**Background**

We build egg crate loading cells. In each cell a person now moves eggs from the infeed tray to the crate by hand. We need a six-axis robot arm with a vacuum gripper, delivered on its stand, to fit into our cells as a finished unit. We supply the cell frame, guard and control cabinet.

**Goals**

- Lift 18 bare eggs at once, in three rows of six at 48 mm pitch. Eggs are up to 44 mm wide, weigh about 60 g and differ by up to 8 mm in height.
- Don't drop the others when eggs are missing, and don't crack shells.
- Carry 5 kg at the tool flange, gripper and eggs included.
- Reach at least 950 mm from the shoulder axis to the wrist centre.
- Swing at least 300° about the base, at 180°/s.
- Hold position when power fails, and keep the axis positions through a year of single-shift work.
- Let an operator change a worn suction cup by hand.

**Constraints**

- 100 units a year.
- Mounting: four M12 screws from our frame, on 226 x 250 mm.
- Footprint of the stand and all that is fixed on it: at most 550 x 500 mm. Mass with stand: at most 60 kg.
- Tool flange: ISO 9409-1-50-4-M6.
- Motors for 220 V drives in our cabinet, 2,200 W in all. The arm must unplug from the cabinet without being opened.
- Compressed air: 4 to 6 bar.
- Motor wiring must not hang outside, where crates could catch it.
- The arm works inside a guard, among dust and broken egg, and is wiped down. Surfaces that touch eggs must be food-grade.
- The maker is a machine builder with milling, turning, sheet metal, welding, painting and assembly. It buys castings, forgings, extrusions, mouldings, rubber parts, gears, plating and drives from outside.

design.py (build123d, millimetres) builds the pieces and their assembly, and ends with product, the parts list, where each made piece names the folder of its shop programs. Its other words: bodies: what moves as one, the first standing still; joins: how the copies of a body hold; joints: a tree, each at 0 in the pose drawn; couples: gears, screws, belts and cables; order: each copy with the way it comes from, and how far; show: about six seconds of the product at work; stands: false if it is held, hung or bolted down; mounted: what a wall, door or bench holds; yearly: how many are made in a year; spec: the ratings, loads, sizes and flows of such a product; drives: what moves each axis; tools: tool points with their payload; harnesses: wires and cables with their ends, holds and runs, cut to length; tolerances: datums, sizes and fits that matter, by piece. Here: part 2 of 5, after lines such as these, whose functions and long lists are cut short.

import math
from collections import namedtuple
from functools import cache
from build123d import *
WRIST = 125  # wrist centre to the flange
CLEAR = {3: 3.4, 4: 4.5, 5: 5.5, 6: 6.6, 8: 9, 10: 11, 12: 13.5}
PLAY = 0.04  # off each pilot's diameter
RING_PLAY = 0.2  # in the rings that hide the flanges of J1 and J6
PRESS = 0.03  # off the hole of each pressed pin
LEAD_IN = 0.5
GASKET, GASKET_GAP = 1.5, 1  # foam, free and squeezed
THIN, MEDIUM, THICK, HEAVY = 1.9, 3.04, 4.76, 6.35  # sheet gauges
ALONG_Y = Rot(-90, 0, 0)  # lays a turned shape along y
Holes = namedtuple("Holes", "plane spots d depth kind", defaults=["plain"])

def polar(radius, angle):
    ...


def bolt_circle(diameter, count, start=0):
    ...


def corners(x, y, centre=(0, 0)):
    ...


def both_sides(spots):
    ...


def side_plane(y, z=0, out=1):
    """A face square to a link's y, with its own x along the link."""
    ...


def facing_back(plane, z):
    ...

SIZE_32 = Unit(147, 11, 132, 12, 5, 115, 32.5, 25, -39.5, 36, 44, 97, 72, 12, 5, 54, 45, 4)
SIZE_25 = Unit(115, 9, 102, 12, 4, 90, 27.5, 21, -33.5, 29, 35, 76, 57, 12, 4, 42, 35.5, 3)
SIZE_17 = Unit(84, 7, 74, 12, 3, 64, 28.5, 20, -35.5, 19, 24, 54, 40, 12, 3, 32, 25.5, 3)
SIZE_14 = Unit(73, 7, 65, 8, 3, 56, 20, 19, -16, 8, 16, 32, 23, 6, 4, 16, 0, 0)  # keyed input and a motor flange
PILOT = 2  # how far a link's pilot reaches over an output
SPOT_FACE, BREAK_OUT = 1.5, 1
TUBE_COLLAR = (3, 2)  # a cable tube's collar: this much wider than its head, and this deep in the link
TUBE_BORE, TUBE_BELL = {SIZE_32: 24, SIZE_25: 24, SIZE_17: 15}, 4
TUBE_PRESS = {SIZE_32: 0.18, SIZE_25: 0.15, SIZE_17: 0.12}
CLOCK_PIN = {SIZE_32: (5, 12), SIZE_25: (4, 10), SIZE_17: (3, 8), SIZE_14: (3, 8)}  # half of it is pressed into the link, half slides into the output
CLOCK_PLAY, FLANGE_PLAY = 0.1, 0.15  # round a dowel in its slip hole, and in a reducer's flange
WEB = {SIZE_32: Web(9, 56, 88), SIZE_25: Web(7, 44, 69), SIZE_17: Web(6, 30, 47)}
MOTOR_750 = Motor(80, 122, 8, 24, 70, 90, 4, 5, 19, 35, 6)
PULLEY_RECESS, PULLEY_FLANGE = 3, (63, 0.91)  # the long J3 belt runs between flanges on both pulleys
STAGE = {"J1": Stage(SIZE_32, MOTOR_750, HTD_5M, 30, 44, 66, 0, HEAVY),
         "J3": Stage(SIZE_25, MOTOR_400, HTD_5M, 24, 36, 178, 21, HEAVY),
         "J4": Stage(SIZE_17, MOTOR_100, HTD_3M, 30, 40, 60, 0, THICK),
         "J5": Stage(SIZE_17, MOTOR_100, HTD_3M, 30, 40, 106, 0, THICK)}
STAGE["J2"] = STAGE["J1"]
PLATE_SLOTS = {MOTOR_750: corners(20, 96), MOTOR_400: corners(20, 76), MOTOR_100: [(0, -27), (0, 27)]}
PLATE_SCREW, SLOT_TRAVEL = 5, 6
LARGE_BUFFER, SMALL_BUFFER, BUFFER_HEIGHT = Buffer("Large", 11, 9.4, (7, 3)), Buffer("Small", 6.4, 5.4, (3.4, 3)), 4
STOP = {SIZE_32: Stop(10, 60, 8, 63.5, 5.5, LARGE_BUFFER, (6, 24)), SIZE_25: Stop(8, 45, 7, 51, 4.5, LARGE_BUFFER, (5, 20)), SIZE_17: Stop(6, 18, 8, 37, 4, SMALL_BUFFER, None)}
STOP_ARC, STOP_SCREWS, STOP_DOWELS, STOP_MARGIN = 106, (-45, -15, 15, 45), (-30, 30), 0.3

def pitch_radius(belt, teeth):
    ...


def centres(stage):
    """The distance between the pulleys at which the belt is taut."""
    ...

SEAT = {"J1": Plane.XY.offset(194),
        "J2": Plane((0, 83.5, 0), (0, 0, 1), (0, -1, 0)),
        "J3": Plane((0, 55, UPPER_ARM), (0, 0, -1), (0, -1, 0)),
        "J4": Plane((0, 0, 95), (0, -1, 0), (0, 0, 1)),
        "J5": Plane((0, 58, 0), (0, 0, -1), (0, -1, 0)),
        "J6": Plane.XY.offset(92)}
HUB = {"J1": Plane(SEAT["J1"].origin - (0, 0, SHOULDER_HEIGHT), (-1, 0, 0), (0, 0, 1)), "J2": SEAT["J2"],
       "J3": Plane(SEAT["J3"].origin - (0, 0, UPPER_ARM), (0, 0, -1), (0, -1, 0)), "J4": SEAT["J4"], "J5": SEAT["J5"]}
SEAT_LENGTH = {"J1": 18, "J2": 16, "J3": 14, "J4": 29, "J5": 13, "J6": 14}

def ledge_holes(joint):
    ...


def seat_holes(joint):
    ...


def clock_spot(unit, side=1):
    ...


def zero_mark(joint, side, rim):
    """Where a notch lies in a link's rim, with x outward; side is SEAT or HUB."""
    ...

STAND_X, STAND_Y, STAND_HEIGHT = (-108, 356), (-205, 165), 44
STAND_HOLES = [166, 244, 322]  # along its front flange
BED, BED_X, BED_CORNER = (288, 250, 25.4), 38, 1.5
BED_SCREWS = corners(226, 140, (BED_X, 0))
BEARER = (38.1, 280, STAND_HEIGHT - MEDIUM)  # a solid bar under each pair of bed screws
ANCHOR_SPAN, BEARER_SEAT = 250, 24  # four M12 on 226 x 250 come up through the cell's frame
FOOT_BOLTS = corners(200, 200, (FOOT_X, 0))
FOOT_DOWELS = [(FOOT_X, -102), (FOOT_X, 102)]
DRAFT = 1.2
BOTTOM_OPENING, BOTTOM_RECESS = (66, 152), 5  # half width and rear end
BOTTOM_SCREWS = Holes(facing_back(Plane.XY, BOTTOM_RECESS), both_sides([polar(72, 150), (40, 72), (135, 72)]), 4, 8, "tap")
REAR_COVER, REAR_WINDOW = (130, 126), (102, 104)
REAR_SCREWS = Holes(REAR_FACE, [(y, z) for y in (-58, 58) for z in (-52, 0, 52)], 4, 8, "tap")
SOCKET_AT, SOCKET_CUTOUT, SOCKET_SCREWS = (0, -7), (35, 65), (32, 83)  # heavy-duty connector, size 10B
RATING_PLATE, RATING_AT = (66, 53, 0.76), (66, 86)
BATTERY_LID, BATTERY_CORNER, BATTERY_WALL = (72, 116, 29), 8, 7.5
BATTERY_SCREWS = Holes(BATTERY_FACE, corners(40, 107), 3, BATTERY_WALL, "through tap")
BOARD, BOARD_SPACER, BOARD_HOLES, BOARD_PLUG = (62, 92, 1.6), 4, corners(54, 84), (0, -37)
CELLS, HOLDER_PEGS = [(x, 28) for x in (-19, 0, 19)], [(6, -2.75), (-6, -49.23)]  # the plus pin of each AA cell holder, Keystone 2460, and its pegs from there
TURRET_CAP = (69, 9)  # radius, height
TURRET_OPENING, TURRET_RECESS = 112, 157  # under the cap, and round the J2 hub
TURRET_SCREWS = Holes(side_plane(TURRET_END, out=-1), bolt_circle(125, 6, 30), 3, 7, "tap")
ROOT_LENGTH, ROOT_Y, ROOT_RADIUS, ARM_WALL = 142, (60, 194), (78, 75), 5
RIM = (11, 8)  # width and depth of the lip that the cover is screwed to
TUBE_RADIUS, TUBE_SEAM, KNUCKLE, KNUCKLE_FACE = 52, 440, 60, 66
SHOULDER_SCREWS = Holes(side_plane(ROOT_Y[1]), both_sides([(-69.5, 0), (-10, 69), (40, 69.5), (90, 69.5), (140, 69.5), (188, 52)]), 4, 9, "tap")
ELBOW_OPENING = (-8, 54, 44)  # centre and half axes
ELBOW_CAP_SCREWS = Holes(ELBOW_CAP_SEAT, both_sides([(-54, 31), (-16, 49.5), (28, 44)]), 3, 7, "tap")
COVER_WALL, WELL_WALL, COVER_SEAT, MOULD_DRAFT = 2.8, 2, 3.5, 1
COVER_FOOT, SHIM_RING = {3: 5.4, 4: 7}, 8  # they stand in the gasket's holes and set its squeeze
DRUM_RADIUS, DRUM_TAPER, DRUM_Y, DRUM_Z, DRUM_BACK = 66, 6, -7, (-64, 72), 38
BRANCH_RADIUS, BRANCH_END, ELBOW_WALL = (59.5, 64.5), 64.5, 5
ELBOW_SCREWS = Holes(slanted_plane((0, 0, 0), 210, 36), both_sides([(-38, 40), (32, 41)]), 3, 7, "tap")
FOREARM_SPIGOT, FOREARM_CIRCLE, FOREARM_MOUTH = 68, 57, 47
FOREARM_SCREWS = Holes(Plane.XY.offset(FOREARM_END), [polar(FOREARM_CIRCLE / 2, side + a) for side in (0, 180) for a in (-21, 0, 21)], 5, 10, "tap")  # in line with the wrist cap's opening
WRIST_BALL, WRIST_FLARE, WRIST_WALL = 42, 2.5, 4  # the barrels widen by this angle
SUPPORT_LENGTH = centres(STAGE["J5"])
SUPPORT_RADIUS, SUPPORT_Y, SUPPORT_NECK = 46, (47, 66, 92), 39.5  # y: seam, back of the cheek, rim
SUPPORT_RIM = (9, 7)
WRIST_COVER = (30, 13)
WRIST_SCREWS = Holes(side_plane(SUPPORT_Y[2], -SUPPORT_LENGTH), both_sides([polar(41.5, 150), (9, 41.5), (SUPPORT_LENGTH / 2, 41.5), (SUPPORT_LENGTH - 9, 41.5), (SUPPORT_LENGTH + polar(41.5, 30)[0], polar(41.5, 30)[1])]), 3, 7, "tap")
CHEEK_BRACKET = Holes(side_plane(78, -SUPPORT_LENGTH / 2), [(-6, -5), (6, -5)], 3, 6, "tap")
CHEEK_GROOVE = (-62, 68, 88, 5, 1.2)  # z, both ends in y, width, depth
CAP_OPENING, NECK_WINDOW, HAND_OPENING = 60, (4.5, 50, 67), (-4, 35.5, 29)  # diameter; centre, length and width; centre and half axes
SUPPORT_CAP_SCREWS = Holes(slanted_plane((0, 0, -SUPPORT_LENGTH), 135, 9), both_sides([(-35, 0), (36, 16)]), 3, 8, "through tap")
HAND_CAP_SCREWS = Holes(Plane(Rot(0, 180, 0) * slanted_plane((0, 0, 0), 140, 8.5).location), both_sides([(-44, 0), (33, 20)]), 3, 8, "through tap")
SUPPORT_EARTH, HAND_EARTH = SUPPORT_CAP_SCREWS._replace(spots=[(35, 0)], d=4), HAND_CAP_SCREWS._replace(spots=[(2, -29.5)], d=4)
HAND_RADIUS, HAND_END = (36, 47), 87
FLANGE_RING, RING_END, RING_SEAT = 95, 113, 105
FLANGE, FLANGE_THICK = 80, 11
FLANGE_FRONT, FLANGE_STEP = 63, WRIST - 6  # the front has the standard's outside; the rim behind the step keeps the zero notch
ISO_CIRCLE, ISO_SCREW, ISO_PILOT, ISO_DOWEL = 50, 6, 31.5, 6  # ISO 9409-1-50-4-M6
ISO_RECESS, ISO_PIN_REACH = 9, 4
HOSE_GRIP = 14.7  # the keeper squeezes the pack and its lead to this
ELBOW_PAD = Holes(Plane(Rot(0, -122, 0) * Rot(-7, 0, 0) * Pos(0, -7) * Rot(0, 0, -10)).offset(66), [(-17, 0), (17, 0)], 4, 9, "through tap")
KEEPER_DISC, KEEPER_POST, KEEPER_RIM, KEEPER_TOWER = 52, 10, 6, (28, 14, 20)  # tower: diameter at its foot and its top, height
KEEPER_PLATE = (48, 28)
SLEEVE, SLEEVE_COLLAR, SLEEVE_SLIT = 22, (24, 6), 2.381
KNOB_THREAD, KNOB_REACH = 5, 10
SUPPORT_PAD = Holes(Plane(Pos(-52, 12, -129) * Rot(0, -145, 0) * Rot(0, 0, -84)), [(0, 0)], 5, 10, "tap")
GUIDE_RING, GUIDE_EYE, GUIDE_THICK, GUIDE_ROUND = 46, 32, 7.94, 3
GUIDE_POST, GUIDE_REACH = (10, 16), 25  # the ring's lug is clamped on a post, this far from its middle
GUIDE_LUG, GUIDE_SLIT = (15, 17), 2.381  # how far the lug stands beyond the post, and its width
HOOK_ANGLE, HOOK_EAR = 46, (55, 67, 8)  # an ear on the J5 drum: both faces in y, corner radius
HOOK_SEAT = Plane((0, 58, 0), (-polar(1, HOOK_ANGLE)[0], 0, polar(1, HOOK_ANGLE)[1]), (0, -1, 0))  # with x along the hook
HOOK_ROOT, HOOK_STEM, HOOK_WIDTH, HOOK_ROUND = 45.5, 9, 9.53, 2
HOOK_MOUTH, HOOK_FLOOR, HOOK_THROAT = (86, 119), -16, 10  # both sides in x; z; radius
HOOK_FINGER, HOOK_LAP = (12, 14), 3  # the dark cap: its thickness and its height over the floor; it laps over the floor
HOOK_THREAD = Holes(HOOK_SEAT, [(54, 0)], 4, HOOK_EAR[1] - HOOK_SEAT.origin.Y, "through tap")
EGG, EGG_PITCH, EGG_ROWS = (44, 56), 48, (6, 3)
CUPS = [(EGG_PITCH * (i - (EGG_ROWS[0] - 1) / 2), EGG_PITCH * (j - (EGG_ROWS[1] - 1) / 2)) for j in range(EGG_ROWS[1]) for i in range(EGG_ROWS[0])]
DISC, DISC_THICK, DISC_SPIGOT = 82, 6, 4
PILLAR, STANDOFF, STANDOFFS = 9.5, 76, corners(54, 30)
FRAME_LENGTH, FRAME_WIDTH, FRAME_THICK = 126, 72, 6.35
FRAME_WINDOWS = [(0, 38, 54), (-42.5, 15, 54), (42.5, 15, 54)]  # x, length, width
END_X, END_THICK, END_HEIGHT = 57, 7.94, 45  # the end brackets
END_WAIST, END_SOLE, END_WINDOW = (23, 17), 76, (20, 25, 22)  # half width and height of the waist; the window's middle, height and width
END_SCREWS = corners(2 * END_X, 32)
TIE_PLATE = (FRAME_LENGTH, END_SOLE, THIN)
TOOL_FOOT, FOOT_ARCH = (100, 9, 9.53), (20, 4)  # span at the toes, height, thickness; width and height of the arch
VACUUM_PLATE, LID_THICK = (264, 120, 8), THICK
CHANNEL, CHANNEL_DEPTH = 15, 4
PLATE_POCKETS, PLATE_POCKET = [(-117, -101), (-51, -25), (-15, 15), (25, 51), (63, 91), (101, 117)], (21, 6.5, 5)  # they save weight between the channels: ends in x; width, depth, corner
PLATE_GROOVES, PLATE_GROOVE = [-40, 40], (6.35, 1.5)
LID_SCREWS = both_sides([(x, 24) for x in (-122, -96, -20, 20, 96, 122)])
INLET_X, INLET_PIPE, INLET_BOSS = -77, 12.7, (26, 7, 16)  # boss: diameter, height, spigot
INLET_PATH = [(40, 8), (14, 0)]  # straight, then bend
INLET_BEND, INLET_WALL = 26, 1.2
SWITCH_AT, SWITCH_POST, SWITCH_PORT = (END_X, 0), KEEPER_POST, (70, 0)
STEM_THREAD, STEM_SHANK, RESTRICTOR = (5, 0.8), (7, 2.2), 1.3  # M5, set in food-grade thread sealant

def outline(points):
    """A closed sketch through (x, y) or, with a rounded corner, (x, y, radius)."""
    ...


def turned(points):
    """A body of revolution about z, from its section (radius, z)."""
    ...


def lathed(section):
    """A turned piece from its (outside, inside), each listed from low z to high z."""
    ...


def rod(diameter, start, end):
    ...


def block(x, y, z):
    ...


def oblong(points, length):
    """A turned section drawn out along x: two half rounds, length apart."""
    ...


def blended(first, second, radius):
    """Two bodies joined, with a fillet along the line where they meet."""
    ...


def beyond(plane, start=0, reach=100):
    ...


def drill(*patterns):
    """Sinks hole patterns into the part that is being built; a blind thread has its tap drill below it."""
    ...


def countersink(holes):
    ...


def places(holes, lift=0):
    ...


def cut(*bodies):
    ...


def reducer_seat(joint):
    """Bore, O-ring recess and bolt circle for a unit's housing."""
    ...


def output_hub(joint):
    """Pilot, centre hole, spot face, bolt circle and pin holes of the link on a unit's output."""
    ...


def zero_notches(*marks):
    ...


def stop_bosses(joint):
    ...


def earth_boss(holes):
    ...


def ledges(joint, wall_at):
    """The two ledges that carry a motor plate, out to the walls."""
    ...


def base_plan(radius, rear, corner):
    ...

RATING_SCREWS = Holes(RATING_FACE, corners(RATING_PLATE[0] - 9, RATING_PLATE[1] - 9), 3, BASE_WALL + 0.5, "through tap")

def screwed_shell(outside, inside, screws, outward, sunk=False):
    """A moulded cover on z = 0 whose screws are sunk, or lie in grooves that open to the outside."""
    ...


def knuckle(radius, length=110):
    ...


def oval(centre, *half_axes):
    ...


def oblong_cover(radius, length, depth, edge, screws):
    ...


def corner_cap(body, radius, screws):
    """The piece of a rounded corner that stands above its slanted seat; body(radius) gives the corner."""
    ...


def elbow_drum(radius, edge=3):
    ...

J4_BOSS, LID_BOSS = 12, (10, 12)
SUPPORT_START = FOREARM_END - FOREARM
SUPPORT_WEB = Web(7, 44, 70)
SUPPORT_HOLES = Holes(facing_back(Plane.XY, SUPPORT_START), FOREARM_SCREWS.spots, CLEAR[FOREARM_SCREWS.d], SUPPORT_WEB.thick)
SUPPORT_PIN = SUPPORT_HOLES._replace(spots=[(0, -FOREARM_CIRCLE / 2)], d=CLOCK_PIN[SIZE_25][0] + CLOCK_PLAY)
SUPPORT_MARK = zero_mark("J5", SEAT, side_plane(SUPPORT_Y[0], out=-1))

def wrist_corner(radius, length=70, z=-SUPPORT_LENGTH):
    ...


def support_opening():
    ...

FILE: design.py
def cheek_grooves():
    z, start, end, width, depth = CHEEK_GROOVE
    groove = ALONG_Y * turned([(0, start), (width / 2, start + 3), (width / 2, end - 3), (0, end)])
    return [Pos(side * (SUPPORT_RADIUS + width / 2 - depth), 0, z) * groove for side in (-1, 1)]


def guide_boss():
    with BuildPart() as boss:
        with BuildSketch(Plane(SUPPORT_PAD.plane.origin, (0, 1, 0), SUPPORT_PAD.plane.z_dir)):
            Circle(9)
        with BuildSketch(Plane((-26, SUPPORT_PAD.plane.origin.Y, -119), (0, 1, 0), (-1, 0, 0))):
            Ellipse(13, 22)
        loft()
    return boss.part


def hook_ear():
    start, end, corner = HOOK_EAR
    with BuildPart() as ear:
        extrude(Plane.YZ * outline([(start, 0), (end, 0), (end, HOOK_ROOT), (start, HOOK_ROOT)]), -HOOK_ROOT, taper=DRAFT)
        fillet(ear.faces().sort_by(Axis.X)[0].edges().sort_by(Axis.Z)[-1], corner)
    return ear.part


@cache
def support_skin():
    seam, back, rim = SUPPORT_Y
    neck = Rot(0, 0, -90) * rod(2 * SUPPORT_NECK, SUPPORT_START - PILOT, -SUPPORT_LENGTH - 2)
    with BuildPart() as skin:
        add(blended(wrist_corner(WRIST_BALL), neck, 8))
        add(side_plane(0, -SUPPORT_LENGTH) * oblong([(0, back - 1.2), (SUPPORT_RADIUS, back), (SUPPORT_RADIUS, rim), (0, rim)], SUPPORT_LENGTH))
        add([side_plane(0) * rod(2 * SUPPORT_RADIUS, seam, back + 2), guide_boss(), hook_ear()])
        cut(beyond(SUPPORT_CAP_SCREWS.plane, reach=62), *cheek_grooves())
    return skin.part


@cache
def support_room():
    (seam, back, rim), wall, seat = SUPPORT_Y, WRIST_WALL, SUPPORT_CAP_SCREWS.plane
    mouth, lip = SUPPORT_RADIUS - SUPPORT_RIM[0], rim - SUPPORT_RIM[1]
    floor = SEAT["J5"].origin.Y + SEAT_LENGTH["J5"]
    with BuildPart() as room:
        add([wrist_corner(WRIST_BALL - wall, floor + 3), rod(2 * (SUPPORT_NECK - wall), SUPPORT_START + SUPPORT_WEB.thick + SPOT_FACE, -SUPPORT_LENGTH - 2)])
        cut(beyond(seat, -8, 62))
        extrude(seat * support_opening(), -9)
        add(side_plane(0, -SUPPORT_LENGTH) * oblong([(0, floor), (SUPPORT_RADIUS - 5, floor), (SUPPORT_RADIUS - 5, lip - 6), (mouth, lip - 2), (mouth, rim), (0, rim)], SUPPORT_LENGTH))
        cut(*ledges("J5", SUPPORT_RADIUS), CHEEK_BRACKET.plane * block((-11, 11), (-10, 4), (-10, 0)))
    return room.part


SUPPORT_POCKET = SIZE_17.flange + 1


def make_wrist_support():
    web = SUPPORT_START + SUPPORT_WEB.thick
    with BuildPart() as support:
        add(support_skin())
        cut(support_room(), SEAT["J5"] * rod(SUPPORT_POCKET, 0, 12), HOOK_SEAT * block((HOOK_ROOT, 70), (-25, 25), (0, 12)))
        cut(rod(FOREARM_SPIGOT, SUPPORT_START - 5, SUPPORT_START), rod(SUPPORT_WEB.hole, SUPPORT_START - 1, web + 1), rod(SUPPORT_WEB.spot, web, web + 3))
        reducer_seat("J5")
        drill(SUPPORT_HOLES, SUPPORT_PIN, SUPPORT_EARTH, WRIST_SCREWS, SUPPORT_CAP_SCREWS, ledge_holes("J5"), CHEEK_BRACKET, SUPPORT_PAD, HOOK_THREAD)
        zero_notches(SUPPORT_MARK)
    return support.part


def make_wrist_cover():
    return oblong_cover(SUPPORT_RADIUS + 0.5, SUPPORT_LENGTH, *WRIST_COVER, WRIST_SCREWS)


def make_wrist_cap():
    return corner_cap(wrist_corner, WRIST_BALL, SUPPORT_CAP_SCREWS)


HAND_SIDE, HAND_TIE = SUPPORT_Y[0] - 1, 15


def hand_corner(radius, length):
    return Rot(0, 180, 0) * wrist_corner(radius, length, 0)


@cache
def hand_body(ball):
    small, large = [radius + ball - WRIST_BALL for radius in HAND_RADIUS]
    column = turned([(0, 2), (small, 2), (large, 76, 60), (large, HAND_END), (0, HAND_END)])
    return blended(hand_corner(ball, 70), Rot(0, 0, -90) * column, 2.5)


@cache
def hand_skin():
    with BuildPart() as skin:
        add(hand_body(WRIST_BALL))
        cut(side_plane(HAND_SIDE) * rod(2 * SUPPORT_RADIUS + 4, 0, 30), beyond(HAND_CAP_SCREWS.plane))
    return skin.part


@cache
def hand_room():
    wall, seat = WRIST_WALL, HAND_CAP_SCREWS.plane
    floor = SEAT["J6"].origin.Z - SEAT_LENGTH["J6"]
    with BuildPart() as room:
        add([hand_corner(WRIST_BALL - wall, 40), turned([(0, 2), (HAND_RADIUS[0] - wall, 2), (HAND_RADIUS[1] - wall, floor, 4), (0, floor)])])
        cut(HUB["J5"] * rod(HAND_POCKET + 2 * wall, 0, SIZE_17.face + WEB[SIZE_17].thick + SPOT_FACE), beyond(seat, -8), *stop_bosses("J5"))
        extrude(seat * oval(*HAND_OPENING), -9)
        cut(earth_boss(HAND_EARTH))
        add(HUB["J5"].offset(SIZE_17.face + WEB[SIZE_17].thick) * (Rot(0, 0, HAND_TIE) * block((21, 26), (-9.3, 9.3), (-0.7, 3))))  # room for the cable bracket
    return room.part


HAND_POCKET = SIZE_17.circle + STOP[SIZE_17].pin + 2
HAND_MARK = zero_mark("J5", HUB, side_plane(HAND_SIDE))


def make_wrist_housing():
    with BuildPart() as hand:
        add([hand_skin(), rod(SIZE_14.flange, HAND_END, SEAT["J6"].origin.Z)])
        cut(hand_room(), HUB["J5"] * rod(HAND_POCKET, 0, SIZE_17.face))
        output_hub("J5")
        reducer_seat("J6")
        drill(HAND_CAP_SCREWS, HAND_EARTH)
        zero_notches(HAND_MARK)
    return hand.part


def make_hand_cap():
    return corner_cap(hand_body, WRIST_BALL, HAND_CAP_SCREWS)


RING_HOLES = Holes(Plane.XY.offset(RING_SEAT), seat_holes("J6").spots, CLEAR[3], RING_SEAT - SEAT["J6"].origin.Z - SIZE_14.thick)
RING_SINKS = Holes(Plane.XY.offset(RING_END), RING_HOLES.spots, 6.5, RING_END - RING_SEAT)
RING_MARK, FLANGE_MARK = zero_mark("J6", SEAT, RING_SINKS.plane), zero_mark("J6", SEAT, facing_back(Plane.XY, WRIST - FLANGE_THICK))
RING_START, RING_FLOOR = HAND_END + 0.4, SEAT["J6"].origin.Z + SIZE_14.thick
RING_SECTION = ([(FLANGE_RING / 2, RING_START), (FLANGE_RING / 2, RING_END - 1.5), (FLANGE_RING / 2 - 1.5, RING_END)],
                [(SIZE_14.flange / 2 + 0.6, RING_START), ((SIZE_14.flange + RING_PLAY) / 2, RING_START + LEAD_IN), ((SIZE_14.flange + RING_PLAY) / 2, RING_FLOOR), (SIZE_14.body / 2 + 0.2, RING_FLOOR), (SIZE_14.body / 2 + 0.2, RING_END)])


def make_flange_ring():
    with BuildPart() as ring:
        add(lathed(RING_SECTION))
        drill(RING_SINKS, RING_HOLES)
        zero_notches(RING_MARK)
    return ring.part


FLANGE_BACK, FLANGE_SEAT, FLANGE_FLOOR = WRIST - FLANGE_THICK, SEAT["J6"].origin.Z + SIZE_14.face, WRIST - ISO_RECESS
FLANGE_SECTION = ([(20, FLANGE_SEAT - PILOT), (20, FLANGE_BACK), (FLANGE / 2, FLANGE_BACK), (FLANGE / 2, FLANGE_STEP - 1), (FLANGE / 2 - 1, FLANGE_STEP),
                   (FLANGE_FRONT / 2, FLANGE_STEP), (FLANGE_FRONT / 2, WRIST - 1), (FLANGE_FRONT / 2 - 1, WRIST)],
                  [(SIZE_14.output / 2, FLANGE_SEAT - PILOT), (SIZE_14.output / 2, FLANGE_SEAT), (7, FLANGE_SEAT), (7, FLANGE_FLOOR), (ISO_PILOT / 2, FLANGE_FLOOR), (ISO_PILOT / 2, WRIST - LEAD_IN), (ISO_PILOT / 2 + LEAD_IN, WRIST)])
FLANGE_HOLES = Holes(Plane.XY.offset(FLANGE_FLOOR), bolt_circle(SIZE_14.out_circle, SIZE_14.out_count), CLEAR[SIZE_14.out_screw], FLANGE_FLOOR - FLANGE_SEAT)
FLANGE_PIN = FLANGE_HOLES._replace(spots=[clock_spot(SIZE_14)], d=CLOCK_PIN[SIZE_14][0] - PRESS, kind="through ream")
ISO_THREADS = Holes(Plane.XY.offset(WRIST), bolt_circle(ISO_CIRCLE, 4), ISO_SCREW, FLANGE_THICK, "through tap")
ISO_PIN = Holes(Plane.XY.offset(WRIST), [polar(ISO_CIRCLE / 2, 45)], ISO_DOWEL, FLANGE_THICK, "through ream")


def make_tool_flange():
    with BuildPart() as flange:
        add(lathed(FLANGE_SECTION))
        drill(FLANGE_HOLES, FLANGE_PIN, ISO_THREADS, ISO_PIN)
        zero_notches(FLANGE_MARK)
    return flange.part


# ================================================================ made drive parts
def groove_flank(belt, teeth):
    """Half of the groove on the x axis: its floor, where the tip's radius begins, and where that meets the outside."""
    outside, r = pitch_radius(belt, teeth) - belt.land, belt.groove / 2
    centre, crest, apart = outside - belt.depth + r, outside - belt.tip, r + belt.tip
    angle = math.degrees(math.acos((centre ** 2 + crest ** 2 - apart ** 2) / (2 * centre * crest)))
    x, y = polar(crest, angle)
    return (centre - r, 0), (centre + (x - centre) * r / apart, y * r / apart), polar(outside, angle)


@cache
def toothed(belt, teeth):
    floor, (x, y), (u, v) = groove_flank(belt, teeth)
    angle = math.degrees(math.atan2(v, u))
    with BuildLine() as tooth:
        RadiusArc((u, -v), (x, -y), -belt.tip)
        ThreePointArc((x, -y), floor, (x, y))
        RadiusArc((x, y), (u, v), -belt.tip)
        CenterArc((0, 0), math.hypot(u, v), angle, 360 / teeth - 2 * angle)
    return Face(Wire([edge.rotate(Axis.Z, k * 360 / teeth) for k in range(teeth) for edge in tooth.edges()]))


def pulley_section(stage):
    """The unit's input ends on z = 0."""
    unit, belt = stage.unit, stage.belt
    tip, low, hub = pitch_radius(belt, stage.large) - belt.land, PULLEY_RECESS - stage.neck - belt.face, unit.hub / 2
    rim, high = PULLEY_FLANGE[0] / 2, low + belt.face
    neck = [(tip, high), (rim, high), (rim, high + belt.flange), (hub + 3, high + belt.flange), (hub + 3, PULLEY_RECESS)] if stage.neck else [(tip, PULLEY_RECESS)]
    return [(tip, low), *neck], [(unit.bore / 2, low), (unit.bore / 2, 0), (hub, 0), (hub, PULLEY_RECESS - 0.3), (hub + 0.3, PULLEY_RECESS)]


def pulley_holes(stage):
    grip = stage.neck + stage.belt.face - PULLEY_RECESS
    return Holes(facing_back(Plane.XY, -grip), bolt_circle(stage.unit.hub_circle, 6), CLEAR[stage.unit.hub_screw], grip)


def reducer_pulley(stage):
    with BuildPart() as pulley:
        add(lathed(pulley_section(stage)))
        with BuildSketch(Plane.XY.offset(-pulley_holes(stage).depth)):
            Circle(pitch_radius(stage.belt, stage.large))
            add(toothed(stage.belt, stage.large), mode=Mode.SUBTRACT)
        extrude(amount=stage.belt.face, mode=Mode.SUBTRACT)
        drill(pulley_holes(stage))
    return pulley.part


def pulley_flange_blank():
    return punched(band(PULLEY_FLANGE[0] / 2, SIZE_25.bore / 2), pulley_holes(STAGE["J3"]), CLEAR[SIZE_25.hub_screw])


def make_pulley_flange():
    return flat_piece(pulley_flange_blank(), PULLEY_FLANGE[1])


def tube_section(stage):
    """The acetal liner that keeps the harness off a spinning hollow shaft; the output's face is z = 0."""
    unit, web = stage.unit, WEB[stage.unit]
    r, head, low = unit.bore / 2 - 0.8, (web.hole + TUBE_PRESS[unit]) / 2, unit.tail - pulley_holes(stage).depth - unit.hub_screw - 2.5 - unit.face
    collar, inner, top = (web.hole + TUBE_COLLAR[0]) / 2, TUBE_BORE[unit] / 2, web.thick - 0.2
    nose = 0.48 * (r - inner)  # both mouths are rounded
    return ([(r, low, nose), (r, 0.3), (collar, 0.3), (collar, TUBE_COLLAR[1]), (head, TUBE_COLLAR[1]), (head, top - LEAD_IN), (head - 0.3, top)],
            [(inner, low, nose), (inner, top, TUBE_BELL)])


def cable_tube(stage):
    with BuildPart() as tube:
        add(lathed(tube_section(stage)))
    return tube.part


def motor_threads(stage):
    motor = stage.motor
    return Holes(Plane.XY.offset(stage.plate), bolt_circle(motor.circle, motor.count, 45), motor.screw, stage.plate, "through tap")


def motor_plate_blank(stage):
    slots, half = PLATE_SLOTS[stage.motor], stage.motor.square / 2
    x, y = max(slots)
    quarter = [(half - 0.5, half, 3), (x + SLOT_TRAVEL / 2 + 7, y + 6.5, 3)]
    with BuildSketch() as blank:
        add(outline([(i * u, j * v, r) for i, j in ((1, 1), (-1, 1), (-1, -1), (1, -1)) for u, v, r in quarter[::i * j]]))
        Circle(stage.motor.pilot / 2 + 0.2, mode=Mode.SUBTRACT)
        with Locations(*slots):
            SlotCenterToCenter(SLOT_TRAVEL, CLEAR[PLATE_SCREW], mode=Mode.SUBTRACT)
    return blank.sketch


def flat_piece(blank, thickness, *patterns):
    with BuildPart() as piece:
        extrude(blank, thickness, dir=(0, 0, 1))
        drill(*patterns)
    return piece.part


def motor_plate(stage):
    return flat_piece(motor_plate_blank(stage), stage.plate, motor_threads(stage))


def stop_sizes(unit):
    """A stop block is an arc under four screws of the flange: inner and outer radius, height, and its holes."""
    wing = STOP[unit].wing
    spots = [polar(unit.circle / 2, a) for a in STOP_SCREWS]
    return unit.body / 2 + 0.3, unit.flange / 2 - 0.6, unit.face - unit.thick - 0.5, Holes(Plane.XY.offset(wing), spots, CLEAR[unit.screw], wing, "countersunk")


def dowel_bores(unit, height, turn=0, play=CLOCK_PLAY):
    """The slip holes for a stop block's dowels."""
    dowel, spots = STOP[unit].dowel, [polar(unit.circle / 2, turn + a) for a in STOP_DOWELS]
    return [Holes(Plane.XY.offset(height), spots, dowel[0] + play, height)] if dowel else []


def stop_tiers(unit):
    """Radial length, width and height of the fin that carries the buffer, and of the land."""
    buffer, height = STOP[unit].buffer, stop_sizes(unit)[2]
    return [(*buffer.fin, height), (buffer.side, buffer.land, height - BUFFER_HEIGHT)]


def stop_block(unit):
    inner, outer, _, holes = stop_sizes(unit)
    with BuildPart() as stop:
        revolve(Rot(0, 0, -STOP_ARC / 2) * (Plane.XZ * outline([(inner, 0), (outer, 0), (outer, holes.depth), (inner, holes.depth)])), Axis.Z, STOP_ARC)
        with Locations((STOP[unit].radius, 0)):
            for tier in stop_tiers(unit):
                Box(*tier, align=(Align.CENTER, Align.CENTER, Align.MIN))
        drill(holes, *dowel_bores(unit, holes.depth))
        countersink(holes)
    return stop.part


def stop_pin_section(unit):
    r, length, end = (STOP[unit].pin - PLAY) / 2, STOP[unit].length, 0.6
    return [(r - end, 0), (r, end), (r, length - end), (r - end, length)], []


def stop_pin(unit):
    """Quenched and tempered as sold, 30 HRC; set in retaining compound."""
    with BuildPart() as pin:
        add(lathed(stop_pin_section(unit)))
    return pin.part


def buffer_blank(buffer):
    """90 Shore A; the next link's face keeps it on its fin."""
    with BuildSketch() as blank:
        RectangleRounded(buffer.side, buffer.side, 0.8)
        Rectangle(*buffer.fin, mode=Mode.SUBTRACT)
    return blank.sketch


def make_large_buffer():
    return flat_piece(buffer_blank(LARGE_BUFFER), BUFFER_HEIGHT)


def make_small_buffer():
    return flat_piece(buffer_blank(SMALL_BUFFER), BUFFER_HEIGHT)


# A cable bracket lies under two screws at x = 0; its upright stands at x = offset and ends in a cross for the ties.
Bracket = namedtuple("Bracket", "span screw offset height")
BRACKET_SHEET, BRACKET_BAR, BRACKET_CROSS = 1.52, 7, 9
BRACKETS = {"long": Bracket(polar(SIZE_32.out_circle, 15)[1], 5, 14, 58), "side": Bracket(20, 5, 12, 36), "axis": Bracket(polar(SIZE_25.out_circle, 15)[1], 4, 14, 31), "elbow": Bracket(polar(SIZE_25.out_circle, 15)[1], 4, 11, 20),
            "neck": Bracket(math.dist(*FOREARM_SCREWS.spots[:2]), 5, 11, 16), "wrist": Bracket(12, 3, 10, 29), "hand": Bracket(polar(SIZE_17.out_circle, 15)[1], 3, 6.5, 50)}


def bracket_outline(bracket, start):
    """Half of the upright, as (height, y), from where its bend ends."""
    top, bar, half = start + bracket.height - 2 * BRACKET_SHEET, BRACKET_BAR / 2, bracket.span / 2 + bracket.screw
    return [(start + 3, half), (max(start + 5, top - 22), bar), (top - bar, bar), (top - bar, BRACKET_CROSS), (top + bar, BRACKET_CROSS), (top + bar, bar), (top + BRACKET_CROSS, bar)]


def cable_bracket(bracket):
    t, x, back = BRACKET_SHEET, bracket.offset, -bracket.screw
    side = bracket_outline(bracket, 2 * t)
    with BuildPart() as angle:
        extrude(Plane.XZ * outline([(back, 0), (x + t, 0, 2 * t), (x + t, 100), (x, 100), (x, t, t), (back, t)]), 50, both=True)
        extrude(Plane.YZ * outline([(y, z) for z, y in both_sides([(0, side[0][1]), *side])]), 50, both=True, mode=Mode.INTERSECT)
        drill(Holes(Plane.XY.offset(t), both_sides([(0, bracket.span / 2)]), CLEAR[bracket.screw], t))
    return angle.part


def make_pulley_32():
    return reducer_pulley(STAGE["J1"])


def make_pulley_25():
    return reducer_pulley(STAGE["J3"])


def make_pulley_17():
    return reducer_pulley(STAGE["J4"])


def make_cable_tube_32():
    return cable_tube(STAGE["J1"])


def make_cable_tube_25():
    return cable_tube(STAGE["J3"])


def make_cable_tube_17():
    return cable_tube(STAGE["J4"])


def make_motor_plate_80():
    return motor_plate(STAGE["J1"])


def make_motor_plate_60():
    return motor_plate(STAGE["J3"])


def make_motor_plate_40():
    return motor_plate(STAGE["J4"])


def make_stop_block_32():
    return stop_block(SIZE_32)


def make_stop_block_25():
    return stop_block(SIZE_25)


def make_stop_block_17():
    return stop_block(SIZE_17)


def make_stop_pin_10():
    return stop_pin(SIZE_32)


def make_stop_pin_8():
    return stop_pin(SIZE_25)

def make_long_cable_bracket():
    return cable_bracket(BRACKETS["long"])


def make_side_cable_bracket():
    return cable_bracket(BRACKETS["side"])


def make_axis_cable_bracket():
    return cable_bracket(BRACKETS["axis"])


def make_elbow_cable_bracket():
    return cable_bracket(BRACKETS["elbow"])


def make_neck_cable_bracket():
    return cable_bracket(BRACKETS["neck"])


def make_wrist_cable_bracket():
    return cable_bracket(BRACKETS["wrist"])


def make_hand_cable_bracket():
    return cable_bracket(BRACKETS["hand"])


# ================================================================ gaskets
def punched(shape, holes, diameter=None):
    with BuildSketch() as blank:
        add(shape)
        with Locations(*holes.spots):
            if holes.kind == "square":
                Rectangle(diameter, diameter, mode=Mode.SUBTRACT)
            else:
                Circle((diameter or CLEAR[holes.d]) / 2, mode=Mode.SUBTRACT)
    return blank.sketch


def band(outer, inner, length=0):
    with BuildSketch() as ring:
        with Locations((length / 2, 0)):
            for radius, mode in ((outer, Mode.ADD), (inner, Mode.SUBTRACT)):
                SlotCenterToCenter(length, 2 * radius, mode=mode) if length else Circle(radius, mode=mode)
    return ring.sketch


def cap_footprint(corner, screws):
    """The whole of a corner's slanted seat, so that the cap's rim bears on foam all round."""
    with BuildPart() as dome:
        add(screws.plane.location.inverse() * corner)
        split(bisect_by=Plane.XY, keep=Keep.BOTTOM)
    return dome.faces().filter_by(Plane.XY)[0]


def gasket_blank(name):
    with BuildSketch() as blank:
        if name == "rear":
            RectangleRounded(*REAR_COVER, 6)
            RectangleRounded(*REAR_WINDOW, 10, mode=Mode.SUBTRACT)
        elif name == "elbow cap":
            add(cap_footprint(knuckle(KNUCKLE), ELBOW_CAP_SCREWS))
            add(oval(*ELBOW_OPENING), mode=Mode.SUBTRACT)
        elif name == "elbow lid":
            add(cap_footprint(elbow_drum(DRUM_RADIUS), ELBOW_SCREWS))
            add(cap_footprint(elbow_drum(DRUM_RADIUS - ELBOW_WALL), ELBOW_SCREWS), mode=Mode.SUBTRACT)
            with Locations(*ELBOW_SCREWS.spots):
                Circle(LID_BOSS[0] / 2)
        elif name == "wrist cap":
            add(cap_footprint(wrist_corner(WRIST_BALL), SUPPORT_CAP_SCREWS))
            add([support_opening(), Pos(SUPPORT_EARTH.spots[0]) * oval(-2, 8, 7)], mode=Mode.SUBTRACT)
        elif name == "hand cap":
            add(cap_footprint(hand_body(WRIST_BALL), HAND_CAP_SCREWS))
            add([oval(*HAND_OPENING), Pos(HAND_EARTH.spots[0]) * SlotOverall(24, 10, mode=Mode.PRIVATE)], mode=Mode.SUBTRACT)
        elif name == "battery":
            RectangleRounded(*BATTERY_LID[:2], BATTERY_CORNER)
            RectangleRounded(BOARD[0] + 1, BOARD[1] + 5, 3, mode=Mode.SUBTRACT)
        else:
            add(band(*GASKET_BANDS[name]))
    return punched(blank.sketch, GASKET_SCREWS[name], (SHIM_RING if name == "rear" else COVER_FOOT[GASKET_SCREWS[name].d]) + 0.2)


GASKET_BANDS = {"turret": (TURRET_CAP[0], TURRET_OPENING / 2), "shoulder": (ROOT_RADIUS[1], ROOT_RADIUS[1] - RIM[0], ROOT_LENGTH),
                "wrist cover": (SUPPORT_RADIUS, SUPPORT_RADIUS - SUPPORT_RIM[0], SUPPORT_LENGTH)}
GASKET_SCREWS = {"rear": REAR_SCREWS, "turret": TURRET_SCREWS, "shoulder": SHOULDER_SCREWS, "elbow cap": ELBOW_CAP_SCREWS, "elbow lid": ELBOW_SCREWS, "wrist cover": WRIST_SCREWS, "wrist cap": SUPPORT_CAP_SCREWS,
                 "hand cap": HAND_CAP_SCREWS, "battery": BATTERY_SCREWS}


def make_rear_gasket():
    return flat_piece(gasket_blank("rear"), GASKET)


def make_turret_gasket():
    return flat_piece(gasket_blank("turret"), GASKET)


def make_shoulder_gasket():
    return flat_piece(gasket_blank("shoulder"), GASKET)


def make_elbow_cap_gasket():
    return flat_piece(gasket_blank("elbow cap"), GASKET)


def make_elbow_lid_gasket():
    return flat_piece(gasket_blank("elbow lid"), GASKET)


def make_wrist_cover_gasket():
    return flat_piece(gasket_blank("wrist cover"), GASKET)


def make_wrist_cap_gasket():
    return flat_piece(gasket_blank("wrist cap"), GASKET)


def make_hand_cap_gasket():
    return flat_piece(gasket_blank("hand cap"), GASKET)


def make_battery_gasket():
    return flat_piece(gasket_blank("battery"), GASKET)


# ================================================================ stand, bed and the base's plates
AIR_HOLE = Holes(Plane.XY, [(0, 0)], 16, 0)  # the vacuum line rises along J1
J1_PORTS = Holes(Plane.XY, [(centres(STAGE["J1"]) + x, y) for x, y in PLATE_SLOTS[MOTOR_750]], 12, 0)  # a driver reaches the J1 motor plate's screws from under the stand
LEAD = 3.5  # the valve's lead
SHELF_X, SHELF_DEPTH, SHELF_TOP = (-58, 150), 52, 33
SHELF_SCREWS, SHELF_AIR = [(-30, 14), (105, 14)], (10, 14)  # x, z in the flanges
STATION_PLATE, STATION_FOOT = (190, 29, THIN), (8, 5)
STATION_LIFT = STATION_PLATE[2] + STATION_FOOT[1]
STATION_AT, STATION_SCREWS = (62, STAND_Y[0] - 28, SHELF_TOP + STATION_LIFT), [(-70, 6), (-14, -8), (14, -8), (70, 6)]
STATION_OUTLET, OUTLET_ELBOW = (-52, 0), 16


def channel(x, y, top, t):
    """A sheet with both long edges folded down to the floor."""
    with BuildPart() as sheet:
        section = outline([(y[0], 0), (y[0], top, 2 * t), (y[1], top, 2 * t), (y[1], 0), (y[1] - t, 0), (y[1] - t, top - t, t), (y[0] + t, top - t, t), (y[0] + t, 0)])
        extrude(Plane.YZ.offset(x[0]) * section, x[1] - x[0], dir=(1, 0, 0))
    return sheet.part


STAND_FRONT = Plane.XZ.offset(-STAND_Y[0])
STAND_TOP_HOLES = [Holes(Plane.XY.offset(STAND_HEIGHT), spots, d, MEDIUM) for spots, d in ((BED_SCREWS, CLEAR[10]), (AIR_HOLE.spots, 30), (J1_PORTS.spots, J1_PORTS.d + 4.5))]
STAND_FRONT_HOLES = [Holes(STAND_FRONT, [(x, 14) for x in STAND_HOLES], 7, MEDIUM, "square"), Holes(STAND_FRONT, SHELF_SCREWS, CLEAR[4], MEDIUM), Holes(STAND_FRONT, [SHELF_AIR], AIR_HOLE.d, MEDIUM)]
SHELF_TOP_HOLES = [Holes(Plane.XY.offset(SHELF_TOP), [(STATION_AT[0] + x, STATION_AT[1] + y) for x, y in spots], d, THIN) for spots, d in ((STATION_SCREWS, CLEAR[4]), ([STATION_OUTLET], 18))]
SHELF_BACK_HOLES = [Holes(STAND_FRONT.offset(THIN), SHELF_SCREWS, CLEAR[4], THIN), Holes(STAND_FRONT.offset(THIN), [SHELF_AIR], AIR_HOLE.d + 3, THIN)]
BEARER_SOLE, BEARER_SPOTS = facing_back(Plane.XY, 0), [(0, y) for _, y in BED_SCREWS[1:3]]
BEARER_HOLES = [Holes(BEARER_SOLE, BEARER_SPOTS, CLEAR[10], BEARER[2]), Holes(BEARER_SOLE, BEARER_SPOTS, 18, BEARER_SEAT)]
ANCHORS = Holes(BEARER_SOLE, both_sides([(0, ANCHOR_SPAN / 2)]), 12, 28, "tap")


def make_stand_top():
    with BuildPart() as top:
        add(channel(STAND_X, STAND_Y, STAND_HEIGHT, MEDIUM))
        square, *others = STAND_FRONT_HOLES
        with Locations(*places(square)):
            Box(square.d, square.d, 2 * MEDIUM, mode=Mode.SUBTRACT)
        drill(*STAND_TOP_HOLES, *others)
    return top.part


def make_shelf():
    with BuildPart() as shelf:
        add(channel(SHELF_X, (STAND_Y[0] - SHELF_DEPTH, STAND_Y[0]), SHELF_TOP, THIN))
        drill(*SHELF_TOP_HOLES, *SHELF_BACK_HOLES)
    return shelf.part


def make_bearer():
    with BuildPart() as bearer:
        Box(*BEARER, align=(Align.CENTER, Align.CENTER, Align.MIN))
        drill(*BEARER_HOLES, ANCHORS)
    return bearer.part


BED_EYES = both_sides([(-88, 113)])  # threads for lifting eyes
BED_HOLES = [Holes(Plane.XY, FOOT_BOLTS, 12, BED[2], "through tap"), Holes(Plane.XY, BED_SCREWS + BED_EYES, 10, BED[2], "through tap"), Holes(Plane.XY, FOOT_DOWELS, 8 - PRESS, 10, "ream"), AIR_HOLE._replace(depth=BED[2]),
             STAND_TOP_HOLES[-1]._replace(plane=Plane.XY, depth=BED[2])]


def make_bed_plate():
    with BuildPart() as bed:
        with Locations((BED_X, 0)):
            Box(*BED, align=(Align.CENTER, Align.CENTER, Align.MAX))
        chamfer(bed.edges().filter_by(Axis.Z), BED_CORNER)
        drill(*BED_HOLES)
    return bed.part


BOTTOM_HOLES = Holes(facing_back(Plane.XY, 0), BOTTOM_SCREWS.spots, CLEAR[4], MEDIUM, "countersunk")
BASE_TIE = (133, -42)  # just inside the rear window
BOTTOM_BRACKET = Holes(Plane.XY.offset(MEDIUM), corners(BRACKETS["side"].span, 0, BASE_TIE)[:2], 5, MEDIUM)
BOTTOM_EARTH = Holes(BOTTOM_BRACKET.plane, [(134, 36)], 5, MEDIUM)


def bottom_plate_blank():
    return punched(punched(base_plan(BOTTOM_OPENING[0] + 14, BOTTOM_OPENING[1] + 14, 20), AIR_HOLE, AIR_HOLE.d), J1_PORTS, J1_PORTS.d)


def make_bottom_plate():
    with BuildPart() as plate:
        add(flat_piece(bottom_plate_blank(), MEDIUM, BOTTOM_BRACKET, BOTTOM_EARTH, BOTTOM_HOLES))
        countersink(BOTTOM_HOLES)
    return plate.part


EARTH_AT = (40, 32)
SOCKET_THREADS = Holes(Plane.XY.offset(THICK), corners(*SOCKET_SCREWS, SOCKET_AT), 4, THICK, "through tap")
EARTH_THREAD = Holes(Plane.XY.offset(THICK), [EARTH_AT], 4, THICK, "through tap")


def rear_cover_blank():
    with BuildSketch() as blank:
        RectangleRounded(*REAR_COVER, 6)
        with Locations(SOCKET_AT):
            RectangleRounded(*SOCKET_CUTOUT, 3, mode=Mode.SUBTRACT)
    return punched(blank.sketch, REAR_SCREWS)


def make_rear_cover():
    return flat_piece(rear_cover_blank(), THICK, SOCKET_THREADS, EARTH_THREAD)


def make_battery_board():
    pegs = [(x + u, y + v) for x, y in CELLS for u, v in HOLDER_PEGS]
    with BuildSketch() as blank:
        Rectangle(*BOARD[:2])
    return flat_piece(blank.sketch, BOARD[2], *[Holes(Plane.XY.offset(BOARD[2]), spots, d, BOARD[2]) for spots, d in ((BOARD_HOLES, 3.2), (pegs, 2.64))])


def battery_box(inset):
    with BuildPart() as box:
        with BuildSketch(Plane.XY.offset(-inset)):
            RectangleRounded(BATTERY_LID[0] - 2 * inset, BATTERY_LID[1] - 2 * inset, BATTERY_CORNER - inset)
        extrude(amount=BATTERY_LID[2], taper=MOULD_DRAFT)
        fillet(box.edges().group_by(Axis.Z)[-1], 5 - inset)
    return box.part


def make_battery_lid():
    """It opens on the cells alone."""
    return screwed_shell(battery_box(0), battery_box(COVER_WALL), BATTERY_SCREWS, lambda x, y: math.copysign(90, y))


def rating_plate_blank():
    with BuildSketch() as blank:
        RectangleRounded(*RATING_PLATE[:2], 3)
    return punched(blank.sketch, RATING_SCREWS)


def make_rating_plate():
    return flat_piece(rating_plate_blank(), RATING_PLATE[2])


# ================================================================ hose guides
# The keeper: a slit sleeve lies round the hose between a plate and a cap, and the thumb screw in the cap's tower squeezes it.
KEEPER_HOLES = Holes(Plane.XY.offset(KEEPER_RIM), ELBOW_PAD.spots, CLEAR[ELBOW_PAD.d], KEEPER_RIM)
KEEPER_SINKS = Holes(Plane.XY.offset(KEEPER_RIM + 4), ELBOW_PAD.spots, 8, 6.5)
KEEPER_AXIS = SLEEVE / 2 - KEEPER_POST  # the hose's middle over the cap's underside
KEEPER_THREAD = Holes(Plane.XY.offset(KEEPER_TOWER[2]), [(0, 0)], KNOB_THREAD, KNOB_REACH, "through tap")
KEEPER_SECTION = ([(KEEPER_DISC / 2, 0), (KEEPER_DISC / 2, KEEPER_RIM - 1), (KEEPER_DISC / 2 - 1, KEEPER_RIM), (KEEPER_TOWER[0] / 2, KEEPER_RIM + 2), (KEEPER_TOWER[1] / 2, KEEPER_TOWER[2])], [])
KEEPER_ARCH = SLEEVE + 0.4


def make_hose_keeper():
    with BuildPart() as keeper:
        add(lathed(KEEPER_SECTION))
        with BuildSketch(Plane.XZ):
            SlotCenterToCenter(2 * KEEPER_AXIS, KEEPER_ARCH, rotation=90)
        extrude(amount=KEEPER_DISC, both=True, mode=Mode.SUBTRACT)
        drill(KEEPER_SINKS, KEEPER_HOLES, KEEPER_THREAD)
    return keeper.part


def keeper_plate_blank():
    with BuildSketch() as blank:
        SlotOverall(*KEEPER_PLATE)
    return punched(blank.sketch, ELBOW_PAD)


def make_keeper_plate():
    return flat_piece(keeper_plate_blank(), THIN)


SLEEVE_WAIST, SLEEVE_END = KEEPER_DISC / 2 - 1.5, KEEPER_DISC / 2 - 1.5 + SLEEVE_COLLAR[1]
SLEEVE_SECTION = ([(SLEEVE_COLLAR[0] / 2 - 0.8, -SLEEVE_END), (SLEEVE_COLLAR[0] / 2, 0.8 - SLEEVE_END), (SLEEVE_COLLAR[0] / 2, SLEEVE_END - 0.8), (SLEEVE_COLLAR[0] / 2 - 0.8, SLEEVE_END)],
                  [(HOSE_GRIP / 2, side * SLEEVE_END, 1.8) for side in (-1, 1)])


def make_keeper_sleeve():
    with BuildPart() as sleeve:
        add(lathed(SLEEVE_SECTION))
        extrude(band(SLEEVE, SLEEVE / 2), SLEEVE_WAIST, both=True, mode=Mode.SUBTRACT)
        cut(block((0, SLEEVE), (-SLEEVE_SLIT / 2, SLEEVE_SLIT / 2), (-SLEEVE_END, SLEEVE_END)))
    return sleeve.part


# The ring: its post stands on the origin, and the hose runs loose through its rounded eye.
GUIDE_BORE = Holes(Plane.XY.offset(GUIDE_THICK), [(0, 0)], GUIDE_POST[0], GUIDE_THICK, "through ream")
GUIDE_THREAD = Holes(Plane((-10, GUIDE_LUG[1] / 2, GUIDE_THICK / 2), (1, 0, 0), (0, 1, 0)), [(0, 0)], 4, GUIDE_LUG[1], "through tap")
GUIDE_HOLE = GUIDE_THREAD._replace(d=CLEAR[4], depth=GUIDE_LUG[1] / 2, kind="blind")


def guide_blank():
    reach, width = GUIDE_LUG
    with BuildSketch() as blank:
        RectangleRounded(2 * reach, width, 2)
        with Locations((GUIDE_REACH, 0)):
            Circle(GUIDE_RING / 2)
        fillet(blank.vertices().filter_by(lambda v: 0 < v.X < GUIDE_REACH), 5)
        with Locations((GUIDE_REACH, 0)):
            Circle(GUIDE_EYE / 2, mode=Mode.SUBTRACT)
    return blank.sketch


def make_hose_guide():
    with BuildPart() as guide:
        extrude(guide_blank(), GUIDE_THICK)
        fillet(guide.edges().filter_by(GeomType.CIRCLE).filter_by(lambda e: abs(e.radius - GUIDE_EYE / 2) < 0.1), GUIDE_ROUND)
        cut(block((-GUIDE_LUG[0], 0), (-GUIDE_SLIT / 2, GUIDE_SLIT / 2), (0, GUIDE_THICK)))
        drill(GUIDE_BORE, GUIDE_THREAD, GUIDE_HOLE)
    return guide.part


# The hook is drawn on its seat, where its root butts on a shoulder. The hose slides in its rounded mouth, and the cap keeps it from slipping off the end.
HOOK_END, HOOK_BACK, CAP_END = HOOK_MOUTH[1] + HOOK_LAP, HOOK_FLOOR - HOOK_STEM, HOOK_MOUTH[1] + HOOK_FINGER[0]
HOOK_HOLE = Holes(Plane((0, HOOK_STEM, HOOK_WIDTH / 2), (1, 0, 0), (0, 1, 0)), HOOK_THREAD.spots, CLEAR[HOOK_THREAD.d], HOOK_STEM)
CAP_THREAD = Holes(Plane.YZ.offset(HOOK_END), [(HOOK_FLOOR - HOOK_STEM / 2, HOOK_WIDTH / 2)], 3, 9, "tap")
CAP_HOLE = Holes(Plane.YZ.offset(CAP_END), CAP_THREAD.spots, CLEAR[CAP_THREAD.d], CAP_END - HOOK_END, "countersunk")


def hook_blank():
    near, crank = HOOK_MOUTH[0], HOOK_MOUTH[0] - HOOK_STEM
    return outline([(HOOK_ROOT, 0), (crank, 0, 2), (crank, HOOK_BACK, 2), (HOOK_END, HOOK_BACK), (HOOK_END, HOOK_FLOOR), (near, HOOK_FLOOR, HOOK_THROAT), (near, HOOK_STEM), (HOOK_ROOT, HOOK_STEM)])


def hook_cap_blank():
    far, tip = HOOK_MOUTH[1], HOOK_FLOOR + HOOK_FINGER[1]
    return outline([(HOOK_END, HOOK_BACK), (CAP_END, HOOK_BACK), (CAP_END, tip, 6), (far, tip), (far, HOOK_FLOOR), (HOOK_END, HOOK_FLOOR)])


def hook_piece(blank, holes):
    def in_mouth(edge):
        return all(HOOK_MOUTH[0] - 0.1 < v.X < HOOK_END + 0.1 and v.Y > HOOK_FLOOR - 0.1 for v in edge.vertices()) and edge.length > HOOK_WIDTH + 1

    with BuildPart() as piece:
        extrude(blank, HOOK_WIDTH)
        fillet(piece.edges().filter_by(in_mouth), HOOK_ROUND)
        drill(*holes)
        if holes[0].kind == "countersunk":
            countersink(holes[0])
    return piece.part


def make_hose_hook():
    return hook_piece(hook_blank(), [HOOK_HOLE, CAP_THREAD])


def make_hook_cap():
    return hook_piece(hook_cap_blank(), [CAP_HOLE])


# ================================================================ tool
def bent_line(at, heading, path):
    """A centre line in the XZ plane, from straights and the bends after them."""
    with BuildLine() as line:
        for straight, bend, radius in path:
            at = PolarLine(at, straight, heading) @ 1
            if bend:
                at = JernArc(at, polar(1, heading), radius, bend) @ 1
                heading += bend
    return Plane.XZ * line.wire()


FRAME_TOP = -DISC_THICK - STANDOFF
TIE_TOP = FRAME_TOP - FRAME_THICK - END_HEIGHT
PLATE_TOP = TIE_TOP - TIE_PLATE[2] - TOOL_FOOT[1]
GASKET_LAND = 4  # beside each channel
LID_BOTTOM = PLATE_TOP - VACUUM_PLATE[2] - LID_THICK
DISC_SECTION = ([(DISC / 2 - LEAD_IN, -DISC_THICK), (DISC / 2, LEAD_IN - DISC_THICK), (DISC / 2, 0), ((ISO_PILOT - PLAY) / 2, 0), ((ISO_PILOT - PLAY) / 2, DISC_SPIGOT - LEAD_IN), (ISO_PILOT / 2 - LEAD_IN, DISC_SPIGOT)], [])
DISC_HOLES = [Holes(Plane.XY, ISO_THREADS.spots, CLEAR[ISO_SCREW], DISC_THICK), Holes(Plane.XY, [polar(ISO_CIRCLE / 2, -45)], ISO_DOWEL + 0.2, ISO_PIN_REACH + 0.5), Holes(Plane.XY, STANDOFFS, CLEAR[5], DISC_THICK, "countersunk")]


def make_tool_disc():
    with BuildPart() as disc:
        add(lathed(DISC_SECTION))
        drill(*DISC_HOLES)
        countersink(DISC_HOLES[2])
    return disc.part


PILLAR_THREAD = 12


def pillar_section(length):
    return [(PILLAR / 2 - 0.3, 0), (PILLAR / 2, 0.3), (PILLAR / 2, length - 0.3), (PILLAR / 2 - 0.3, length)], []


def pillar(length):
    with BuildPart() as post:
        add(lathed(pillar_section(length)))
        drill(*[Holes(end, [(0, 0)], 5, PILLAR_THREAD, "tap") for end in (Plane.XY.offset(length), facing_back(Plane.XY, 0))])
    return post.part


def make_standoff():
    return pillar(STANDOFF)


END_THREADS = [Holes(Plane((0, y, END_THICK / 2), (1, 0, 0), (0, out, 0)), [(v, 0) for _, v in END_SCREWS[1:3]], 5, PILLAR_THREAD + 1, "tap") for y, out in ((0, -1), (END_HEIGHT, 1))]


def mirrored(half):
    return outline([*half, *[(-x, *rest) for x, *rest in reversed(half)]])


def end_bracket_blank():
    (waist, level), (middle, height, width), top, sole = END_WAIST, END_WINDOW, FRAME_WIDTH / 2, END_SOLE / 2
    with BuildSketch() as blank:
        add(mirrored([(sole, 0), (sole, 2), (waist, level - 6, 8), (waist, level + 8, 14), (top, END_HEIGHT - 4, 4), (top, END_HEIGHT)]))
        with Locations((0, middle)):
            SlotOverall(height, width, rotation=90, mode=Mode.SUBTRACT)
    return blank.sketch


def make_end_bracket():
    return flat_piece(end_bracket_blank(), END_THICK, *END_THREADS)


FOOT_BORES = Holes(Plane((0, TOOL_FOOT[1], TOOL_FOOT[2] / 2), (1, 0, 0), (0, 1, 0)), END_THREADS[0].spots, CLEAR[5], TOOL_FOOT[1])


def frame_foot_blank():
    span, height, _ = TOOL_FOOT
    with BuildSketch() as blank:
        add(mirrored([(span / 2, 0), (span / 2, 2.5, 1), (END_SOLE / 2, height)]))
        SlotOverall(FOOT_ARCH[0], 2 * FOOT_ARCH[1], mode=Mode.SUBTRACT)
    return blank.sketch


def make_frame_foot():
    return flat_piece(frame_foot_blank(), TOOL_FOOT[2], FOOT_BORES)


SWITCH_THREAD = Holes(Plane.XY.offset(FRAME_THICK), [SWITCH_AT], 4, FRAME_THICK, "through tap")
PIPE_FOOT = PLATE_TOP - 3


def frame_plate_blank():
    with BuildSketch() as blank:
        RectangleRounded(FRAME_LENGTH, FRAME_WIDTH, 6)
        for x, length, width in FRAME_WINDOWS:
            with Locations((x, 0)):
                RectangleRounded(length, width, 6, mode=Mode.SUBTRACT)
        with Locations(*STANDOFFS, *END_SCREWS):
            Circle(CLEAR[5] / 2, mode=Mode.SUBTRACT)
    return blank.sketch


def make_frame_plate():
    return flat_piece(frame_plate_blank(), FRAME_THICK, SWITCH_THREAD)


def tie_plate_blank():
    with BuildSketch() as blank:
        RectangleRounded(*TIE_PLATE[:2], 2)
    return punched(blank.sketch, PLATE_BOLTS, PLATE_BOLTS.d)


def make_tie_plate():
    return flat_piece(tie_plate_blank(), TIE_PLATE[2])


PLATE_UNDER = facing_back(Plane.XY, 0)
PLATE_THREADS = Holes(PLATE_UNDER, LID_SCREWS, 3, 6, "tap")
PLATE_BOLTS = Holes(PLATE_UNDER, END_SCREWS, CLEAR[5], VACUUM_PLATE[2])
PLATE_ROOF = VACUUM_PLATE[2] - CHANNEL_DEPTH
PLATE_PORTS = [Holes(Plane.XY.offset(VACUUM_PLATE[2]), [(INLET_X, 0)], INLET_BOSS[2], PLATE_ROOF, "through ream"), Holes(Plane.XY.offset(VACUUM_PLATE[2]), [SWITCH_PORT], 5, PLATE_ROOF, "through tap")]
CROSS_CHANNEL = 20


def channel_plan(margin=0):
    """A channel over each row of cups, and one across them under the inlet."""
    x, y = max(CUPS)
    with BuildSketch() as plan:
        with GridLocations(0, EGG_PITCH, 1, EGG_ROWS[1]):
            SlotCenterToCenter(2 * x, CHANNEL + 2 * margin)
        with Locations((INLET_X, 0)):
            SlotCenterToCenter(2 * y - CROSS_CHANNEL / 2, CROSS_CHANNEL + 2 * margin, rotation=90)
    return plan.sketch


def make_vacuum_plate():
    with BuildPart() as plate:
        Box(*VACUUM_PLATE, align=(Align.CENTER, Align.CENTER, Align.MIN))
        extrude(channel_plan(), CHANNEL_DEPTH, mode=Mode.SUBTRACT)
        extrude(channel_plan(GASKET_LAND), GASKET_GAP, mode=Mode.SUBTRACT)
        with BuildSketch():
            for start, end in PLATE_POCKETS:
                with Locations(*both_sides([((start + end) / 2, EGG_PITCH / 2)])):
                    RectangleRounded(end - start, PLATE_POCKET[0], PLATE_POCKET[2])
        extrude(amount=PLATE_POCKET[1], mode=Mode.SUBTRACT)
        with Locations(*[(0, y, VACUUM_PLATE[2]) for y in PLATE_GROOVES]):
            Box(VACUUM_PLATE[0], PLATE_GROOVE[0], 2 * PLATE_GROOVE[1], mode=Mode.SUBTRACT)
        drill(PLATE_THREADS, PLATE_BOLTS, *PLATE_PORTS)
    return plate.part


def lid_blank():
    with BuildSketch() as blank:
        Rectangle(*VACUUM_PLATE[:2])
    return punched(blank.sketch, PLATE_BOLTS, PLATE_BOLTS.d)


STEM_THREADS = Holes(Plane.XY.offset(LID_THICK), CUPS, STEM_THREAD[0], LID_THICK, "through tap")
LID_HOLES = Holes(STEM_THREADS.plane, LID_SCREWS, CLEAR[PLATE_THREADS.d], LID_THICK)


def make_manifold_lid():
    return flat_piece(lid_blank(), LID_THICK, STEM_THREADS, LID_HOLES)


def manifold_gasket_blank():
    """Closed-cell silicone foam."""
    return punched(channel_plan(GASKET_LAND - 0.3), STEM_THREADS, STEM_THREAD[0] + 3)


def make_manifold_gasket():
    return flat_piece(manifold_gasket_blank(), GASKET)


BOSS_SECTION = ([(INLET_BOSS[2] / 2 - 0.3, -PLATE_ROOF), (INLET_BOSS[2] / 2 - PLAY, 0.8 - PLATE_ROOF), (INLET_BOSS[2] / 2 - PLAY, 0), (INLET_BOSS[0] / 2, 0), (INLET_BOSS[0] / 2, INLET_BOSS[1] - 1), (INLET_BOSS[0] / 2 - 1, INLET_BOSS[1])],
                [(5, -PLATE_ROOF), (5, -3), (INLET_PIPE / 2 + 0.1, -3), (INLET_PIPE / 2 + 0.1, INLET_BOSS[1] - LEAD_IN), (INLET_PIPE / 2 + 0.6, INLET_BOSS[1])])


def make_inlet_boss():
    with BuildPart() as boss:
        add(lathed(BOSS_SECTION))
    return boss.part


def inlet_line():
    return bent_line((0, 0), 90, [(straight, bend, INLET_BEND) for straight, bend in INLET_PATH])
